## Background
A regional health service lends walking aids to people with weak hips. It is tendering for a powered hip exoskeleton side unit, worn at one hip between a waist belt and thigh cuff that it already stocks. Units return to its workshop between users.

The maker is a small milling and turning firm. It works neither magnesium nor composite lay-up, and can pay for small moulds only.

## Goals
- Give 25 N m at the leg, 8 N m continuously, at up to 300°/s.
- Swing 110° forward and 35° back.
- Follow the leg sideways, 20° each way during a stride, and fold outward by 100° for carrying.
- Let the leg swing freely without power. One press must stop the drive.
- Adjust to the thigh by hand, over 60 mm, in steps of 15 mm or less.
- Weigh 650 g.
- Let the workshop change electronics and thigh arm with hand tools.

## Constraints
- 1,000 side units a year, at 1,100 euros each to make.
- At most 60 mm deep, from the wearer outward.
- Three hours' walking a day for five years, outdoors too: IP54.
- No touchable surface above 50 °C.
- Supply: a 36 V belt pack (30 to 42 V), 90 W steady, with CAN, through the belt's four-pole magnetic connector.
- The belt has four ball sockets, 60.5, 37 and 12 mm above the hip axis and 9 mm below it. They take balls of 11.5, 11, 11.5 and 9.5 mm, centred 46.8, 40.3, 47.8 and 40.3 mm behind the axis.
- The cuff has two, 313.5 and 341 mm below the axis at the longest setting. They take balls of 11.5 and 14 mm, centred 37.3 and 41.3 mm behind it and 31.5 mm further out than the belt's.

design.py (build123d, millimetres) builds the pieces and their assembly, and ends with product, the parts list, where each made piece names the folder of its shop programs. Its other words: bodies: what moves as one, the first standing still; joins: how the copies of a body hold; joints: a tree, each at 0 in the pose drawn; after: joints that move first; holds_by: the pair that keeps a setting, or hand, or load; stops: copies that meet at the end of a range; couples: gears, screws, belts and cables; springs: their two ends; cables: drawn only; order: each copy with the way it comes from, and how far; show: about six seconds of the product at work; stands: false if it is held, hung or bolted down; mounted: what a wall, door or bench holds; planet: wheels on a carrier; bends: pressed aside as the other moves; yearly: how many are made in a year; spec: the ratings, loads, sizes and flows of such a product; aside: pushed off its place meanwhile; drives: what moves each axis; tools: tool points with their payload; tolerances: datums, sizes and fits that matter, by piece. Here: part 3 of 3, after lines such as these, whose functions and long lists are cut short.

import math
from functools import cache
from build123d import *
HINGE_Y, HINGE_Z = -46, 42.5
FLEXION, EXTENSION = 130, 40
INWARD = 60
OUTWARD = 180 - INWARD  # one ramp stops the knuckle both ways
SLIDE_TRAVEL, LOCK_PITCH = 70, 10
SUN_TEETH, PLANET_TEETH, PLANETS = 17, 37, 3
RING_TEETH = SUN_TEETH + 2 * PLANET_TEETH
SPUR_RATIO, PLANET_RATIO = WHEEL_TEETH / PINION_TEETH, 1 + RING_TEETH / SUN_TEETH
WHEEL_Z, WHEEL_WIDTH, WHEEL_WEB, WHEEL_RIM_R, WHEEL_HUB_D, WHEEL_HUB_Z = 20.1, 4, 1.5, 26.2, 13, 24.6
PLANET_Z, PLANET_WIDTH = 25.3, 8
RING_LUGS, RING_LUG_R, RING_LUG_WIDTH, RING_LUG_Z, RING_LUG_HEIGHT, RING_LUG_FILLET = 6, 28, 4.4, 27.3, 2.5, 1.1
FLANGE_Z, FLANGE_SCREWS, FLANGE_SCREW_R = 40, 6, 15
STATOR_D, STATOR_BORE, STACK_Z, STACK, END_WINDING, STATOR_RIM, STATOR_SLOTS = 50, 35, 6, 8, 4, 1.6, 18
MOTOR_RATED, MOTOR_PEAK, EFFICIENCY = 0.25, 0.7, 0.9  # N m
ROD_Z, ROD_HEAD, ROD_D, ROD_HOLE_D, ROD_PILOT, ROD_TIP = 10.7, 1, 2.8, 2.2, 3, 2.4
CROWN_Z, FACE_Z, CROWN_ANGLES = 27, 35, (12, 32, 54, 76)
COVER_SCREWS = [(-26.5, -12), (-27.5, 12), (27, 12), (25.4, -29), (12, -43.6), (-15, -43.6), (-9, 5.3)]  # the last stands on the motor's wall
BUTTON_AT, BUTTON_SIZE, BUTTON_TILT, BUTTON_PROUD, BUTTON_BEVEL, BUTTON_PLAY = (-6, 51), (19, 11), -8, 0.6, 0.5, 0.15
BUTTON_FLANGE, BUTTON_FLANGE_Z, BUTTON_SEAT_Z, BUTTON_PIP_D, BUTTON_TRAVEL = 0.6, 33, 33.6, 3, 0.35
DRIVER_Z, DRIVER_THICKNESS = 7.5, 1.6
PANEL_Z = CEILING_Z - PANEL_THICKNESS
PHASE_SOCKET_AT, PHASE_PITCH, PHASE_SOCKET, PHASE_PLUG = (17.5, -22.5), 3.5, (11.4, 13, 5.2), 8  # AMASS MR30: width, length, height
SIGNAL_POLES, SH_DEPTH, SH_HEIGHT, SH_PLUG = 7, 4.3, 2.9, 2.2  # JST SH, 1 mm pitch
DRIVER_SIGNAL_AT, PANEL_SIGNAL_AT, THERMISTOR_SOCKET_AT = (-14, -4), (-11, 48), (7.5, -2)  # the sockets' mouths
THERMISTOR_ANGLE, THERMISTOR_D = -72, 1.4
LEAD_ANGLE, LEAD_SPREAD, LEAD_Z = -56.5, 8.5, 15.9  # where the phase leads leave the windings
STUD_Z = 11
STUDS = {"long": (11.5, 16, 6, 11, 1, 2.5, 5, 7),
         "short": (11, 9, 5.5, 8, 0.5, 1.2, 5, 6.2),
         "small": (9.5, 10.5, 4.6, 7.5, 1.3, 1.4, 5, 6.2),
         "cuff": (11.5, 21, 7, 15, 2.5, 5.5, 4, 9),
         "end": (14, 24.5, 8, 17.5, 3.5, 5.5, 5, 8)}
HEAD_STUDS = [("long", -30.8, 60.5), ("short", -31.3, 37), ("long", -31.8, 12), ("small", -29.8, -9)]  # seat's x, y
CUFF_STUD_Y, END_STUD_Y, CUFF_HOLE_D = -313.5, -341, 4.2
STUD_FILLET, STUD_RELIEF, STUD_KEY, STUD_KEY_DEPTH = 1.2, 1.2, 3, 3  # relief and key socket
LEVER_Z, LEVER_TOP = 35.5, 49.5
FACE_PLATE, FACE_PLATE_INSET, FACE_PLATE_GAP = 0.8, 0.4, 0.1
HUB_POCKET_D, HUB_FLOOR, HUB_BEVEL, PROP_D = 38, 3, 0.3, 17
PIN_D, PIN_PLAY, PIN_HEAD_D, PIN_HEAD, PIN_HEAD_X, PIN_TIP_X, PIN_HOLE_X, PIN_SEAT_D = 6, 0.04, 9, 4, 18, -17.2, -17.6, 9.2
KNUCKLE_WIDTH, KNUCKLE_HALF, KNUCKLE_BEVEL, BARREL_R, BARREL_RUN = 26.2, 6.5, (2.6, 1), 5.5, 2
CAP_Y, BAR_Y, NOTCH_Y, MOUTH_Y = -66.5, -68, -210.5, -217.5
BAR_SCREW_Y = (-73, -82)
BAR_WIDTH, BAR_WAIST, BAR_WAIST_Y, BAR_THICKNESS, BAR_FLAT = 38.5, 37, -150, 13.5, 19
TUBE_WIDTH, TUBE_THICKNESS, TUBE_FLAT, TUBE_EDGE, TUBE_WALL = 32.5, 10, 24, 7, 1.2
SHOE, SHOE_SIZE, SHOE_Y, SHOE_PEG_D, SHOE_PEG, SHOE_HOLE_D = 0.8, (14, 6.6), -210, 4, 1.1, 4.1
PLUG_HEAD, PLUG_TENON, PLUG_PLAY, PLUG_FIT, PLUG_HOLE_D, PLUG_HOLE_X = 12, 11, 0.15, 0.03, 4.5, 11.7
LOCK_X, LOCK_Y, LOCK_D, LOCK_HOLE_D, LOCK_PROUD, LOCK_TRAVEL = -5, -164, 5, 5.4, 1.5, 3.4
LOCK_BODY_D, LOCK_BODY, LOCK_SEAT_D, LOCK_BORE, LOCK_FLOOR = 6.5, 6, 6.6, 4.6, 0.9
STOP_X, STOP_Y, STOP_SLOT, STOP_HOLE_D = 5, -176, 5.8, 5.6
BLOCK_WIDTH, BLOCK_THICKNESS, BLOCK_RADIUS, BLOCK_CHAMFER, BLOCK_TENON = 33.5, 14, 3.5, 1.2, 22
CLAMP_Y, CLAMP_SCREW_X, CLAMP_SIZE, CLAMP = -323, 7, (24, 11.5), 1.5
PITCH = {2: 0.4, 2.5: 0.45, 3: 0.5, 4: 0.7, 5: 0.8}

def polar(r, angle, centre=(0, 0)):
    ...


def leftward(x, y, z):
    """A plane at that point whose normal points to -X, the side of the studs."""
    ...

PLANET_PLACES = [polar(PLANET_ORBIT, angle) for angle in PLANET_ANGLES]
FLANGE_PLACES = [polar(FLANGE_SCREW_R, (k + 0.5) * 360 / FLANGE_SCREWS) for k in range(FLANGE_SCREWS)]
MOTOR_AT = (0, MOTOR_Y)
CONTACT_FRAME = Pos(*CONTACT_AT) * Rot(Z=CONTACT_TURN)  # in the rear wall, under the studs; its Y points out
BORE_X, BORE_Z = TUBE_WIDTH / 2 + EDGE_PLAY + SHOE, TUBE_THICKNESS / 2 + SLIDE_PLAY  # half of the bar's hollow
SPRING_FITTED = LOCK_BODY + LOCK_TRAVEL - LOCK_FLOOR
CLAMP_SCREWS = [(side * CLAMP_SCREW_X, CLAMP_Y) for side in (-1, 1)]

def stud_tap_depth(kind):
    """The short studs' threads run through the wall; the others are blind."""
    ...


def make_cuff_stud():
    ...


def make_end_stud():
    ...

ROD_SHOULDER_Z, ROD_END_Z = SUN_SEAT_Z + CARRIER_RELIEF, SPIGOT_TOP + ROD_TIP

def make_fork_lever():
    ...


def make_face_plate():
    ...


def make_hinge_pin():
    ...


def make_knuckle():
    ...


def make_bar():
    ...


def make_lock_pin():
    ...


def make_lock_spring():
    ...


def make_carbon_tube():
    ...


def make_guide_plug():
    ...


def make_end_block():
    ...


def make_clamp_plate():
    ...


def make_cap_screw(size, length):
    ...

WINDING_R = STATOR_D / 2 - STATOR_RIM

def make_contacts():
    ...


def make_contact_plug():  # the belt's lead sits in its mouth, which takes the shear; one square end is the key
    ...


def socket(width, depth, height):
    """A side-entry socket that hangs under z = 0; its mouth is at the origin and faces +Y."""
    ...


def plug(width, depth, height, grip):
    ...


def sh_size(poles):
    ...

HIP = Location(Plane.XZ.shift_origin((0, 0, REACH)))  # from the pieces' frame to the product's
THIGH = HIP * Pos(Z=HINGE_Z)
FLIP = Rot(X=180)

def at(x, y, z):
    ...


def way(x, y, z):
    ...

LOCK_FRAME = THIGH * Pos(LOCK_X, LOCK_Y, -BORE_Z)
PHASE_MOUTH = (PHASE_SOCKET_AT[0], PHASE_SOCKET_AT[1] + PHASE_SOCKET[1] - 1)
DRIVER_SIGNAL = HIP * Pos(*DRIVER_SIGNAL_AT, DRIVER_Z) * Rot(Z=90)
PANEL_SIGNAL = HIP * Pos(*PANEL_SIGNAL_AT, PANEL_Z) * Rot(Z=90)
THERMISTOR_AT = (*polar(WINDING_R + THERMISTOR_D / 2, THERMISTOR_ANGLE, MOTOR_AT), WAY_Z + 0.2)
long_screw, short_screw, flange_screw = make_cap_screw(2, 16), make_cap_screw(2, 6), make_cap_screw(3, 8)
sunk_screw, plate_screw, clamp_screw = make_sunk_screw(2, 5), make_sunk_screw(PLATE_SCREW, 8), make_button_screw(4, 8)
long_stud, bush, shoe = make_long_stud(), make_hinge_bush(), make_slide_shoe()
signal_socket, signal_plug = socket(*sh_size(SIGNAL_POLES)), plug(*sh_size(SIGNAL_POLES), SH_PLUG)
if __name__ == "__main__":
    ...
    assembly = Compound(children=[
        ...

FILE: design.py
        HIP * CONTACT_FRAME * make_contact_plug(),  # Contact plug-1
        HIP * CONTACT_FRAME * make_contacts(),  # Contacts-1
        HIP * Pos(*PHASE_MOUTH, DRIVER_Z) * socket(*PHASE_SOCKET),  # Phase socket-1
        HIP * Pos(*PHASE_MOUTH, DRIVER_Z) * plug(*PHASE_SOCKET, PHASE_PLUG),  # Phase plug-1
        *[frame * signal_socket for frame in (DRIVER_SIGNAL, PANEL_SIGNAL)],  # Signal socket
        *[frame * signal_plug for frame in (DRIVER_SIGNAL, PANEL_SIGNAL)],  # Signal plug
        HIP * Pos(*THERMISTOR_SOCKET_AT, DRIVER_Z) * socket(*sh_size(2)),  # Thermistor socket-1
        HIP * Pos(*THERMISTOR_SOCKET_AT, DRIVER_Z) * plug(*sh_size(2), SH_PLUG),  # Thermistor plug-1
        HIP * make_fork_lever(),  # Fork lever-1
        HIP * Pos(Z=LEVER_TOP - FACE_PLATE) * make_face_plate(),  # Face plate-1
        *[HIP * Pos(x, y, FLANGE_Z + HUB_FLOOR) * flange_screw for x, y in FLANGE_PLACES],  # Flange screw
        THIGH * Location(leftward(PIN_HEAD_X, HINGE_Y, 0)) * make_hinge_pin(),  # Hinge pin-1
        THIGH * make_knuckle(),  # Knuckle-1
        *[THIGH * Rot(Y=turn) * Location(leftward(-KNUCKLE_WIDTH / 2, HINGE_Y, 0)) * bush for turn in (180, 0)],  # Hinge bush
        THIGH * make_bar(),  # Bar-1
        *[THIGH * Pos(0, y, -BAR_THICKNESS / 2) * FLIP * sunk_screw for y in BAR_SCREW_Y],  # Bar screw
        *[THIGH * Rot(Y=turn) * Location(leftward(-BORE_X, SHOE_Y, 0)) * shoe for turn in (180, 0)],  # Slide shoe
        THIGH * make_carbon_tube(),  # Carbon tube-1
        THIGH * make_guide_plug(),  # Guide plug-1
        LOCK_FRAME * make_lock_pin(),  # Lock pin-1
        LOCK_FRAME * Pos(Z=LOCK_FLOOR) * make_lock_spring(),  # Lock spring-1
        THIGH * Pos(STOP_X, STOP_Y, TUBE_WALL + PLUG_FIT - TUBE_THICKNESS / 2) * FLIP * make_cap_screw(3, 6),  # Stop screw-1
        THIGH * make_end_block(),  # End block-1
        THIGH * Pos(0, CLAMP_Y, TUBE_THICKNESS / 2) * make_clamp_plate(),  # Clamp plate-1
        *[THIGH * Pos(x, y, TUBE_THICKNESS / 2 + CLAMP) * clamp_screw for x, y in CLAMP_SCREWS],  # Clamp screw
        THIGH * Location(leftward(-TUBE_WIDTH / 2, CUFF_STUD_Y, 0)) * make_cuff_stud(),  # Cuff stud-1
        THIGH * Location(leftward(-BLOCK_WIDTH / 2, END_STUD_Y, 0)) * make_end_stud(),  # End stud-1
    ])


# ================================================================ product
CHAMPAGNE, GRAPHITE, BLACK = "#b3a696 anodised", "#55565a anodised", "#1c1c1e anodised"
MOTOR_NAME = "frameless torque motor 50 x 8, bore 26, 48 V, 0.25 N m, 0.7 N m peak, 9.5 A"
OUTPUT_NAME = "crossed roller bearing 40 x 51 x 5, slim, 2.7 kN"
NEEDLE_NAME = "drawn cup needle bearing HK0608, 6 x 10 x 8"
SWITCH_NAME = "tactile switch 5.2 x 5.2 x 1.5, surface mount, 5 N"
CONTACT_NAME = "magnetic contact plug, 4 poles, right-angle, keyed, sealed, 60 V 10 A"
ALUMINIUM, HARD_ALUMINIUM, SHEET = "aluminium 6061-T6", "aluminium 7075-T6", "aluminium 5052-H32"
GEAR_STEEL, TOUGH_STEEL = "case-hardening steel 16MnCr5", "alloy steel 42CrMo4"


def made(name, material, finish, **more):
    return {name: {"folder": name.lower().replace(" ", "_"), "material": material, "finish": finish, **more}}


def bought(name, material, finish, grams, **more):
    return {"bought": name, "material": material, "finish": finish, "grams": grams, **more}


def thread(male, size, start, end):
    return {"male": male, "d": size, "pitch": PITCH[size], "from": list(start), "to": list(end)}


def stud_thread(kind):
    size, length = STUDS[kind][6:]
    return [thread(True, size, (0, 0, -STUD_RELIEF), (0, 0, -length))]


def copies(name, count):
    return [f"{name}-{k + 1}" for k in range(count)]


def put(names, direction=None, travel=20):
    names = [names] if isinstance(names, str) else names
    return {"put": names, "from": direction, "travel": travel} if direction else {"put": names}


def plugged(name, direction, depth):
    """In through the open back, then along the board into its socket."""
    return {"put": [name], "path": [[(depth / 2 + 0.2) * value for value in direction], [15 * value for value in BACK]]}


def group(name, *steps):
    return {"group": name, "steps": list(steps)}


def at_hip(torque):
    return round(torque * SPUR_RATIO * PLANET_RATIO * EFFICIENCY, 1)


def cable(d, finish, *points):
    return {"d": d, "finish": finish, "through": [["head", at(*point), way(*direction)] for point, direction in points]}


def phase_lead(k, colour):
    """Out of the windings, down through the mid wall, and round the driver board's edge to the plug."""
    angle, x, z = LEAD_ANGLE + k * LEAD_SPREAD, PHASE_MOUTH[0] + k * PHASE_PITCH, DRIVER_Z - PHASE_SOCKET[2] / 2
    out = [((*polar(r, angle, MOTOR_AT), LEAD_Z), (*polar(1, angle), 0)) for r in (WINDING_R, 26)]
    return cable(1.4, colour, *out, ((*polar(30.5, angle, MOTOR_AT), 11.4), (0, 0, -1)), ((x, PHASE_MOUTH[1] + PHASE_PLUG, z), (0, -1, 0)))


def thermistor_lead(side):
    start, out = polar(side * 0.3, THERMISTOR_ANGLE + 90, THERMISTOR_AT[:2]), (*polar(1, THERMISTOR_ANGLE), 0)
    return cable(0.5, "white rubber", *[((*polar(run, THERMISTOR_ANGLE, start), LEAD_Z), out) for run in (0, 2.5)], ((*polar(5.8, THERMISTOR_ANGLE, start), 11.4), (0, 0, -1)),
                 ((THERMISTOR_SOCKET_AT[0] + side / 2, THERMISTOR_SOCKET_AT[1] + SH_PLUG, DRIVER_Z - SH_HEIGHT / 2), (0, -1, 0)))


# The harness runs in the dry room and under the gear pan. It slides in its way, and is drawn back into the bay as the shell goes on: no slack is shut in.
HARNESS_WAY = [((-22.6, 42, 25.5), (-0.25, -1, -0.35)), ((-23.2, 29.5, 22), (-0.1, -1, -0.2)), ((-24.4, 24.6, 21.3), (-0.5, -1, -0.2)), ((-26.5, 21.2, 19), (-0.2, -0.7, -1)),
               ((-26, 17.5, 16.7), (0.16, -1, -0.2)), ((-25.2, 12.5, 16.2), (0.16, -1, 0)), ((-24.2, 6.2, 15.9), (0.16, -1, -0.1)), ((-23.3, 1, 10.5), (0.1, -0.6, -1))]


def signal_lead(k, d, colour):
    """Between the boards, side by side: the supply lead, five signal cores in a sleeve, and the return."""
    aside = lambda point, to: (*polar(1.1 * k, math.degrees(math.atan2(to[1], to[0])) + 90, point), point[2])
    return cable(d, colour, ((PANEL_SIGNAL_AT[0] - SH_PLUG, PANEL_SIGNAL_AT[1] - 2.3 * k, PANEL_Z - SH_HEIGHT / 2), (-1, 0, 0)),
                 *[(aside(point, to), to) for point, to in HARNESS_WAY],
                 ((DRIVER_SIGNAL_AT[0] - SH_PLUG, DRIVER_SIGNAL_AT[1] + 2.3 * k, DRIVER_Z - SH_HEIGHT / 2), (1, 0, 0)))


FRONT, BACK, LEFT, RIGHT, UP, DOWN = [0, -1, 0], [0, 1, 0], [-1, 0, 0], [1, 0, 0], [0, 0, 1], [0, 0, -1]
N = range(1, PLANETS + 1)

product = {
    "name": "Powered hip exoskeleton, side unit",
    "yearly": 1000,
    "pieces": {
        **made("Chassis", ALUMINIUM, GRAPHITE, threads=[thread(False, 5, (x, y, STUD_Z), (x + stud_tap_depth(kind), y, STUD_Z)) for kind, x, y in HEAD_STUDS]),
        **made("Head shell", ALUMINIUM, CHAMPAGNE),
        **made("Back cover", "ABS", "#55565a plastic"),
        **made("Hip pad", "foam", "black foam"),
        **made("Gear pan", "PA6-GF30", "black plastic"),
        **made("Shell gasket", "foam", "black foam"),  # both gaskets are soft closed-cell EPDM, squeezed by a third
        **made("Cover gasket", "foam", "black foam"),
        **made("Long stud", HARD_ALUMINIUM, CHAMPAGNE, threads=stud_thread("long")),
        **made("Short stud", HARD_ALUMINIUM, CHAMPAGNE, threads=stud_thread("short")),
        **made("Small stud", HARD_ALUMINIUM, CHAMPAGNE, threads=stud_thread("small")),
        **made("Cuff stud", HARD_ALUMINIUM, BLACK, threads=stud_thread("cuff")),
        **made("End stud", HARD_ALUMINIUM, BLACK, threads=stud_thread("end")),
        **made("Button", ALUMINIUM, "#dcab85 anodised"),
        **made("Membrane", "silicone", "grey silicone", flexible=True),
        **made("Thermal pad", "silicone", "blue silicone"),
        **made("Driver board", "FR4", "green"),
        **made("Button board", "FR4", "green"),
        **made("Rotor hub", HARD_ALUMINIUM, "aluminium"),
        **made("Pinion shaft", GEAR_STEEL, "ground steel"),
        **made("Bearing spacer", "stainless steel 303", "stainless steel"),
        **made("Encoder rod", "stainless steel 303", "stainless steel", threads=[thread(True, 2, (0, 0, ROD_END_Z), (0, 0, ROD_SHOULDER_Z + ROD_PILOT))]),
        **made("Wheel", GEAR_STEEL, "steel"),
        **made("Sun shaft", GEAR_STEEL, "ground steel"),
        **made("Planet", GEAR_STEEL, "ground steel"),
        **made("Ring gear", TOUGH_STEEL, "steel"),
        **made("Carrier", HARD_ALUMINIUM, "aluminium"),
        **made("Carrier plate", HARD_ALUMINIUM, "aluminium"),
        **made("Fork lever", HARD_ALUMINIUM, CHAMPAGNE),
        **made("Face plate", SHEET, CHAMPAGNE),
        **made("Hinge pin", "stainless steel 420", "stainless steel"),
        **made("Knuckle", HARD_ALUMINIUM, CHAMPAGNE),
        **made("Bar", "aluminium 6063-T6", CHAMPAGNE),
        **made("Carbon tube", "phenolic laminate", "#2a2b2d plastic"),
        **made("Guide plug", "acetal (POM)", "black plastic"),
        **made("Slide shoe", "acetal (POM)", "black plastic"),
        **made("Lock pin", "stainless steel 303", "stainless steel"),
        **made("Lock spring", "stainless steel 304", "stainless steel"),
        **made("End block", ALUMINIUM, BLACK, threads=[
            thread(False, 5, (-BLOCK_WIDTH / 2, END_STUD_Y, 0), (stud_tap_depth("end") - BLOCK_WIDTH / 2, END_STUD_Y, 0)),
            thread(False, 4, (TUBE_WALL - TUBE_WIDTH / 2, CUFF_STUD_Y, 0), (stud_tap_depth("cuff") - TUBE_WIDTH / 2, CUFF_STUD_Y, 0))]),
        **made("Clamp plate", SHEET, BLACK),
        "Stator": bought(MOTOR_NAME, "laminated silicon steel", "steel", 39.6),
        "Windings": bought(MOTOR_NAME, "copper, potted", "copper", 43),
        "Rotor": bought(MOTOR_NAME, "steel ring with neodymium magnets", "nickel", 32.5),
        "Thermistor": bought("NTC thermistor bead 10k, two leads", "epoxy", "black plastic", 0.01),
        "Rotor bearing inner ring": {"bought": "BEARING 686"},
        "Rotor bearing outer ring": {"bought": "BEARING 686"},
        "Sun bearing inner ring": {"bought": "BEARING 685"},
        "Sun bearing outer ring": {"bought": "BEARING 685"},
        "Output bearing outer ring": bought(OUTPUT_NAME, "bearing steel", "ground steel", 14),
        "Output bearing inner ring": bought(OUTPUT_NAME, "bearing steel", "ground steel", 16),
        "Needle cup": bought(NEEDLE_NAME, "case-hardened sheet steel", "bright steel", 1.16),
        "Needles": bought(NEEDLE_NAME, "bearing steel 100Cr6 needles in a steel cage", "bright steel", 0.95),
        "Planet pin": bought("hardened dowel pin 6 h6 x 20, steel", "hardened steel, 60 HRC", "ground steel", 4.4),
        "Planet washer": bought("shim ring 6 x 12 x 0.5, steel, DIN 988", "steel strip, cold rolled", "steel", 0.33),
        "Output seal": bought("rotary shaft seal 43 x 49 x 4, nbr, no spring", "rubber NBR", "black rubber", 2),
        "Encoder magnet": bought("ring magnet 6 x 2 x 2, magnetised across, neodymium", "neodymium magnet", "nickel", 0.38),
        "Coupling magnet": {"bought": "MAGNET 6x2"},
        "Light pipe": bought("light pipe 2.4 x 3.5, smoked", "PC", "#2a2624 plastic", 0.02),
        "Switch body": bought(SWITCH_NAME, "pa6", "black plastic", 0.06),
        "Switch plunger": bought(SWITCH_NAME, "brass", "brass", 0.02),
        "Contact plug": bought(CONTACT_NAME, "PA6-GF30", "black plastic", 1.8),
        "Contacts": bought(CONTACT_NAME, "brass", "gold", 1.3),
        "Phase socket": bought("board socket AMASS MR30PW, 3 poles, 15 A", "PA6", "yellow plastic", 1.4),
        "Phase plug": bought("cable plug AMASS MR30, 3 poles, 15 A", "PA6", "yellow plastic", 1.2),
        "Signal socket": bought("board socket JST SH, 7 poles, 1 A", "PA6", "white plastic", 0.15),
        "Signal plug": bought("cable plug JST SH, 7 poles, 1 A", "PBT", "white plastic", 0.1),
        "Thermistor socket": bought("board socket JST SH, 2 poles, 1 A", "PA6", "white plastic", 0.07),
        "Thermistor plug": bought("cable plug JST SH, 2 poles, 1 A", "PBT", "white plastic", 0.04),
        "Hinge bush": bought("flanged plain bush 6 x 7 x 10, flange 11 x 0.5, plastic", "fibre-filled bearing polymer", "grey plastic", 0.2),
        "Dowel": {"bought": "ISO2338 2x8"},
        "Long shell screw": {"bought": "ISO4762 M2x16"},
        "Short shell screw": {"bought": "ISO4762 M2x6"},
        "Cover screw": {"bought": "ISO10642 M2x5"},
        "Ring screw": {"bought": "ISO4762 M2x6"},
        "Carrier screw": {"bought": "ISO10642 M2.5x8"},
        "Rod nut": {"bought": "ISO4032 M2"},
        "Driver board screw": {"bought": "ISO7045 M2x5"},
        "Button board screw": {"bought": "ISO7045 M2x3"},
        "Flange screw": {"bought": "ISO4762 M3x8"},
        "Bar screw": {"bought": "ISO10642 M2x5"},
        "Stop screw": {"bought": "ISO4762 M3x6"},
        "Clamp screw": {"bought": "ISO7380 M4x8", "finish": "stainless steel"},
    },
    "bodies": {
        "head": ["Chassis-1"],
        # The needles roll round their pins, and are listed with them
        "lever": ["Fork lever-1", "Face plate-1", "Hinge pin-1", *copies("Flange screw", FLANGE_SCREWS), "Carrier-1", "Carrier plate-1", *copies("Carrier screw", PLANETS),
                  "Output bearing inner ring-1", "Sun bearing outer ring-2", "Encoder rod-1", "Rod nut-1", "Encoder magnet-2",
                  *copies("Planet pin", PLANETS), *copies("Planet washer", 2 * PLANETS), *copies("Needles", PLANETS)],
        "sun": ["Sun shaft-1", "Wheel-1", *copies("Sun bearing inner ring", 2)],
        "rotor": ["Rotor-1", "Rotor hub-1", "Pinion shaft-1", "Bearing spacer-1", "Encoder magnet-1", *copies("Rotor bearing inner ring", 2)],
        **{f"planet {n}": [f"Planet-{n}", f"Needle cup-{n}"] for n in N},
        "thigh": ["Knuckle-1", "Bar-1", *copies("Bar screw", 2), *copies("Hinge bush", 2), *copies("Slide shoe", 2)],
        "slider": ["Carbon tube-1", "Guide plug-1", "Lock spring-1", "Stop screw-1", "End block-1", "Clamp plate-1", *copies("Clamp screw", 2),
                   "Cuff stud-1", "End stud-1", "Coupling magnet-3"],
        "lock": ["Lock pin-1"],
        "button": ["Button-1", "Switch plunger-1"],  # the plunger follows after 0.1 of free travel, and its dome brings both back
    },
    # All screws and studs have thread locker, which also seals the two studs' holes that run through the wall. The gears run in grease.
    "joins": [
        # The thermal pad only sticks by its tack
        ["Stator-1", "Chassis-1", "glue"], ["Thermal pad-1", "Chassis-1", "glue"], ["Thermistor-1", "Windings-1", "glue"], ["Hip pad-1", "Chassis-1", "glue"],
        ["Contact plug-1", "Chassis-1", "glue"],  # bedded in silicone sealant, which peels off for service
        *[[name, "Chassis-1", "glue"] for name in copies("Rotor bearing outer ring", 2) + copies("Coupling magnet", 2)],
        *[[name, "Chassis-1", "press"] for name in copies("Dowel", 2)],
        ["Output bearing outer ring-1", "Head shell-1", "press"], ["Output seal-1", "Head shell-1", "press"],
        *[[name, "Head shell-1", "glue"] for name in ("Membrane-1", "Light pipe-1")],
        ["Switch body-1", "Button board-1", "solder"], ["Signal socket-2", "Button board-1", "solder"],
        *[[name, "Driver board-1", "solder"] for name in ("Contacts-1", "Phase socket-1", "Signal socket-1", "Thermistor socket-1")],
        # The plugs hold by the friction of their contacts and pull out again
        *[[f"{name} plug-{n}", f"{name} socket-{n}", "press"] for name, n in (("Phase", 1), ("Signal", 1), ("Signal", 2), ("Thermistor", 1))],
        ["Rotor-1", "Rotor hub-1", "glue"], ["Rotor hub-1", "Pinion shaft-1", "press"], ["Encoder magnet-1", "Pinion shaft-1", "glue"],
        *[[name, "Pinion shaft-1", "press"] for name in copies("Rotor bearing inner ring", 2)],
        ["Wheel-1", "Sun shaft-1", "press"], ["Sun bearing inner ring-1", "Sun shaft-1", "press"],
        *[[f"Needle cup-{n}", f"Planet-{n}", "press"] for n in N],
        *[[f"Planet pin-{n}", name, "press"] for n in N for name in ("Carrier-1", "Carrier plate-1")],
        *[[name, "Carrier-1", "press"] for name in ("Output bearing inner ring-1", "Sun bearing outer ring-2")],
        ["Encoder magnet-2", "Encoder rod-1", "glue"],
        ["Face plate-1", "Fork lever-1", "glue"],  # adhesive film: it is lifted off to reach the flange's screws
        ["Hinge pin-1", "Fork lever-1", "press"],
        *[[name, "Knuckle-1", "press"] for name in copies("Hinge bush", 2)], ["Knuckle-1", "Bar-1", "glue"], ["Coupling magnet-3", "End block-1", "glue"],
    ],

    "joints": [
        {"name": "hip", "type": "hinge", "on": "head", "moves": "lever", "at": at(0, 0, FLANGE_Z), "axis": FRONT, "range": [-EXTENSION, FLEXION]},  # the controller stops short of both ends
        {"name": "sideways", "type": "hinge", "on": "lever", "moves": "thigh", "at": at(0, HINGE_Y, HINGE_Z), "axis": LEFT, "range": [-INWARD, OUTWARD], "holds_by": "load"},
        {"name": "length", "type": "slide", "on": "thigh", "moves": "slider", "at": at(0, NOTCH_Y, HINGE_Z), "axis": UP, "range": [0, SLIDE_TRAVEL],
         "holds_by": ["Lock pin-1", "Bar-1"], "after": {"lock": LOCK_TRAVEL}},
        {"name": "sun", "type": "hinge", "on": "head", "moves": "sun", "at": at(0, 0, WHEEL_Z), "axis": FRONT},
        {"name": "rotor", "type": "hinge", "on": "head", "moves": "rotor", "at": at(*MOTOR_AT, STACK_Z), "axis": FRONT},
        *[{"name": f"planet {n}", "type": "hinge", "on": "lever", "moves": f"planet {n}", "at": at(*PLANET_PLACES[n - 1], PLANET_Z), "axis": FRONT} for n in N],
        {"name": "lock", "type": "slide", "on": "slider", "moves": "lock", "at": at(LOCK_X, LOCK_Y, HINGE_Z - BORE_Z), "axis": FRONT, "range": [0, LOCK_TRAVEL]},
        {"name": "button", "type": "slide", "on": "head", "moves": "button", "at": at(*BUTTON_AT, FACE_Z), "axis": BACK, "range": [0, BUTTON_TRAVEL], "holds_by": "hand"},
    ],
    "stops": [
        {"joint": "hip", "at": -EXTENSION, "between": ["Fork lever-1", "Head shell-1"]},
        {"joint": "hip", "at": FLEXION, "between": ["Fork lever-1", "Head shell-1"]},
        {"joint": "lock", "at": 0, "between": ["Lock pin-1", "Bar-1"]},
        {"joint": "lock", "at": LOCK_TRAVEL, "between": ["Lock pin-1", "Guide plug-1"]},
        {"joint": "sideways", "at": -INWARD, "between": ["Knuckle-1", "Fork lever-1"]},
        {"joint": "sideways", "at": OUTWARD, "between": ["Knuckle-1", "Fork lever-1"]},
        {"joint": "length", "at": 0, "between": ["Stop screw-1", "Bar-1"]},
        {"joint": "length", "at": SLIDE_TRAVEL, "between": ["Stop screw-1", "Bar-1"]},
    ],
    "couples": [
        {"follows": "sun", "drive": "hip", "ratio": PLANET_RATIO, "between": ["Sun shaft-1", "Planet-1"], "planet": True},
        *[{"follows": f"planet {n}", "drive": "hip", "ratio": -RING_TEETH / PLANET_TEETH, "between": [f"Planet-{n}", "Ring gear-1"], "planet": True} for n in N],
        {"follows": "rotor", "drive": "sun", "ratio": -SPUR_RATIO, "between": ["Pinion shaft-1", "Wheel-1"]},
    ],
    "springs": [{"copy": "Lock spring-1", "from": ["lock", at(LOCK_X, LOCK_Y, HINGE_Z - BORE_Z + LOCK_FLOOR)],
                 "to": ["slider", at(LOCK_X, LOCK_Y, HINGE_Z - BORE_Z + LOCK_FLOOR + SPRING_FITTED)]}],
    "bends": [["Membrane-1", "Button-1"]],
    "drives": [{"joint": "hip", "by": ["Stator-1", "Rotor-1"], "rated": at_hip(MOTOR_RATED), "peak": at_hip(MOTOR_PEAK), "speed": 360, "brake": False}],
    "tools": [{"on": "End block-1", "at": at(0, (CUFF_STUD_Y + END_STUD_Y) / 2, HINGE_Z), "payload_kg": 7.5}],  # the push on the thigh at peak torque
    # Rails: 36 V (30 to 42), 2.5 A steady and 7.5 A peak, with CAN, from the belt's pack at the contact plug, fused at 10 A on the driver board;
    #        12 V, 0.1 A for the gate driver, and 3.3 V, 0.15 A for logic, each from its step-down converter.
    # Motor: six-MOSFET bridge with two phase shunts on the driver board, three leads of 0.75 mm2 and an MR30 plug, 9.5 A peak. There is no brake.
    #        Peak torque at full speed needs 27 V. Braking charges the pack; above 43 V the bridge is opened, and the motor alone gives that only at 790 degrees a second.
    # Thermistors: one on the windings, by a pair of leads, and one for the case on the driver board; the torque is let down to keep the case under 48 C.
    # Output encoder and inertial sensor: on the driver board. Motor encoder, button and indicator: on the button board, by a seven-lead harness.
    # Stop: the button toggles a latch, which alone enables the gate driver's 12 V. It is off at power-up, and with its lead or plug parted.
    "cables": [
        phase_lead(-1, "red rubber"), phase_lead(0, "yellow rubber"), phase_lead(1, "black rubber"),
        thermistor_lead(-1), thermistor_lead(1),
        signal_lead(-1, 0.7, "red rubber"), signal_lead(0, 1.4, "grey rubber"), signal_lead(1, 0.7, "black rubber"),
    ],
    "order": [
        put("Chassis-1"),
        put(["Stator-1", "Windings-1"], FRONT), put("Thermistor-1", FRONT),
        put(copies("Dowel", 2), FRONT),
        group("rotor", put("Pinion shaft-1"), put("Rotor hub-1", BACK), put("Rotor-1", BACK, 25),
              put(["Rotor bearing inner ring-2", "Rotor bearing outer ring-2"], BACK), put("Bearing spacer-1", BACK),
              put(["Rotor bearing inner ring-1", "Rotor bearing outer ring-1"], BACK), put("Encoder magnet-1", FRONT)),
        put("@rotor", FRONT, 25),  # the motor's leads are laid in their way
        group("sun", put("Sun shaft-1"), put("Wheel-1", BACK), put(["Sun bearing outer ring-1", "Sun bearing inner ring-1"], BACK)),
        group("rod", put("Encoder rod-1"), put("Encoder magnet-2", BACK)),
        *[group(f"planet {n}", put(f"Planet-{n}"), put([f"Needle cup-{n}", f"Needles-{n}"], FRONT)) for n in N],
        group("carrier", put("Carrier-1"), put(["Output bearing inner ring-1", "Output bearing outer ring-1"], FRONT),
              put(["Sun bearing outer ring-2", "Sun bearing inner ring-2"], BACK)),
        group("cage", put("Carrier plate-1"), put(copies("Planet pin", PLANETS), FRONT), put(copies("Planet washer", PLANETS), FRONT, 25),
              *[put(f"@planet {n}", FRONT, 25) for n in N], put(copies("Planet washer", 2 * PLANETS)[PLANETS:], FRONT),
              put("@carrier", FRONT, 25), put(copies("Carrier screw", PLANETS), BACK)),
        group("button board", put("Button board-1"), put(["Switch body-1", "Switch plunger-1"], FRONT), put("Signal socket-2", BACK)),
        group("shell", put("Head shell-1"), put("Button-1", BACK), put("Membrane-1", BACK), put("Light pipe-1", FRONT), put("@button board", BACK),
              put(copies("Button board screw", 2), BACK), put("@cage", BACK, 35), put("Ring gear-1", BACK, 30), put(copies("Ring screw", RING_LUGS), BACK),
              plugged("Signal plug-2", LEFT, SH_DEPTH), put("@sun", BACK, 30), put("Gear pan-1", BACK), put("@rod", BACK, 40), put("Rod nut-1", FRONT)),
        put("Shell gasket-1", FRONT, 25), put("@shell", FRONT, 35),
        put(copies("Long shell screw", 4), BACK, 30), put(copies("Short shell screw", 2), BACK, 30),
        put("Thermal pad-1", BACK),
        group("driver board", put("Driver board-1"), put(["Contact plug-1", "Contacts-1"], BACK), put(["Phase socket-1", "Signal socket-1", "Thermistor socket-1"], BACK)),
        put("@driver board", BACK), put(copies("Driver board screw", 4), BACK),
        plugged("Phase plug-1", UP, PHASE_SOCKET[1]), plugged("Thermistor plug-1", UP, SH_DEPTH), plugged("Signal plug-1", LEFT, SH_DEPTH),
        put("Cover gasket-1", BACK), put("Back cover-1", BACK), put(copies("Cover screw", len(COVER_SCREWS)), BACK), put("Hip pad-1", BACK),
        put("Output seal-1", FRONT),
        put("Fork lever-1", FRONT), put(copies("Flange screw", FLANGE_SCREWS), FRONT), put("Face plate-1", FRONT),
        group("slider", put("End block-1"), put("Coupling magnet-3", BACK), put("Carbon tube-1", UP, 30), put("Clamp plate-1", FRONT), put(copies("Clamp screw", 2), FRONT),
              put(["Cuff stud-1", "End stud-1"], LEFT)),
        group("knuckle", put("Knuckle-1"), put("Hinge bush-1", RIGHT), put("Hinge bush-2", LEFT)),
        group("thigh", put("Guide plug-1"), put("Lock spring-1", BACK), put("Lock pin-1", BACK),
              {**put("Bar-1", UP, 70), "aside": {"Lock pin-1": [LOCK_TRAVEL * value for value in FRONT]}},
              *[{"put": [f"Slide shoe-{n}"], "path": [[1.5 * value for value in inward], [20 * value for value in DOWN]]} for n, inward in ((1, LEFT), (2, RIGHT))],
              put("@slider", DOWN, 60), put("Stop screw-1", BACK), put("@knuckle", UP, 25), put(copies("Bar screw", 2), BACK)),
        put("@thigh", DOWN, 30), put("Hinge pin-1", RIGHT, 45),
        put(["Long stud-1", "Short stud-1", "Long stud-2", "Small stud-1"], LEFT), put(copies("Coupling magnet", 2), LEFT),
    ],
    "show": [
        {"move": {"button": BUTTON_TRAVEL}, "seconds": 0.2}, {"move": {"button": 0}, "light": True, "seconds": 0.2},
        {"move": {"lock": LOCK_TRAVEL}, "seconds": 0.2}, {"move": {"length": 40}, "seconds": 0.6}, {"move": {"lock": 0}, "seconds": 0.2},
        {"move": {"hip": 32, "sideways": 6}, "seconds": 0.6}, {"move": {"hip": -23, "sideways": -4}, "seconds": 0.7},
        {"move": {"hip": 100, "sideways": 8}, "seconds": 1.3}, {"move": {"hip": 0, "sideways": 0}, "seconds": 1},
        {"move": {"sideways": 45}, "seconds": 0.7}, {"move": {"sideways": 0}, "seconds": 0.6},
    ],
    # Carrier and plate are screwed together and the pins' seats reamed through both; they stay a pair, and go back together post on post as they were reamed.
    "tolerances": {"together": [["Carrier", "Carrier plate"]]},
    "stands": False,
    "mounted": ["Long stud-1", "Short stud-1", "Long stud-2", "Small stud-1"],  # the waist belt holds them
    "spec": {
        "grams": 650,
        "size": [86, 54, 422], "volts": 36, "watts": 90, "ip": 54,
        "loads": [{"joint": "hip", "newton_metres": 25}, {"on": "End stud-1", "newtons": 76, "way": LEFT}],
    },
}
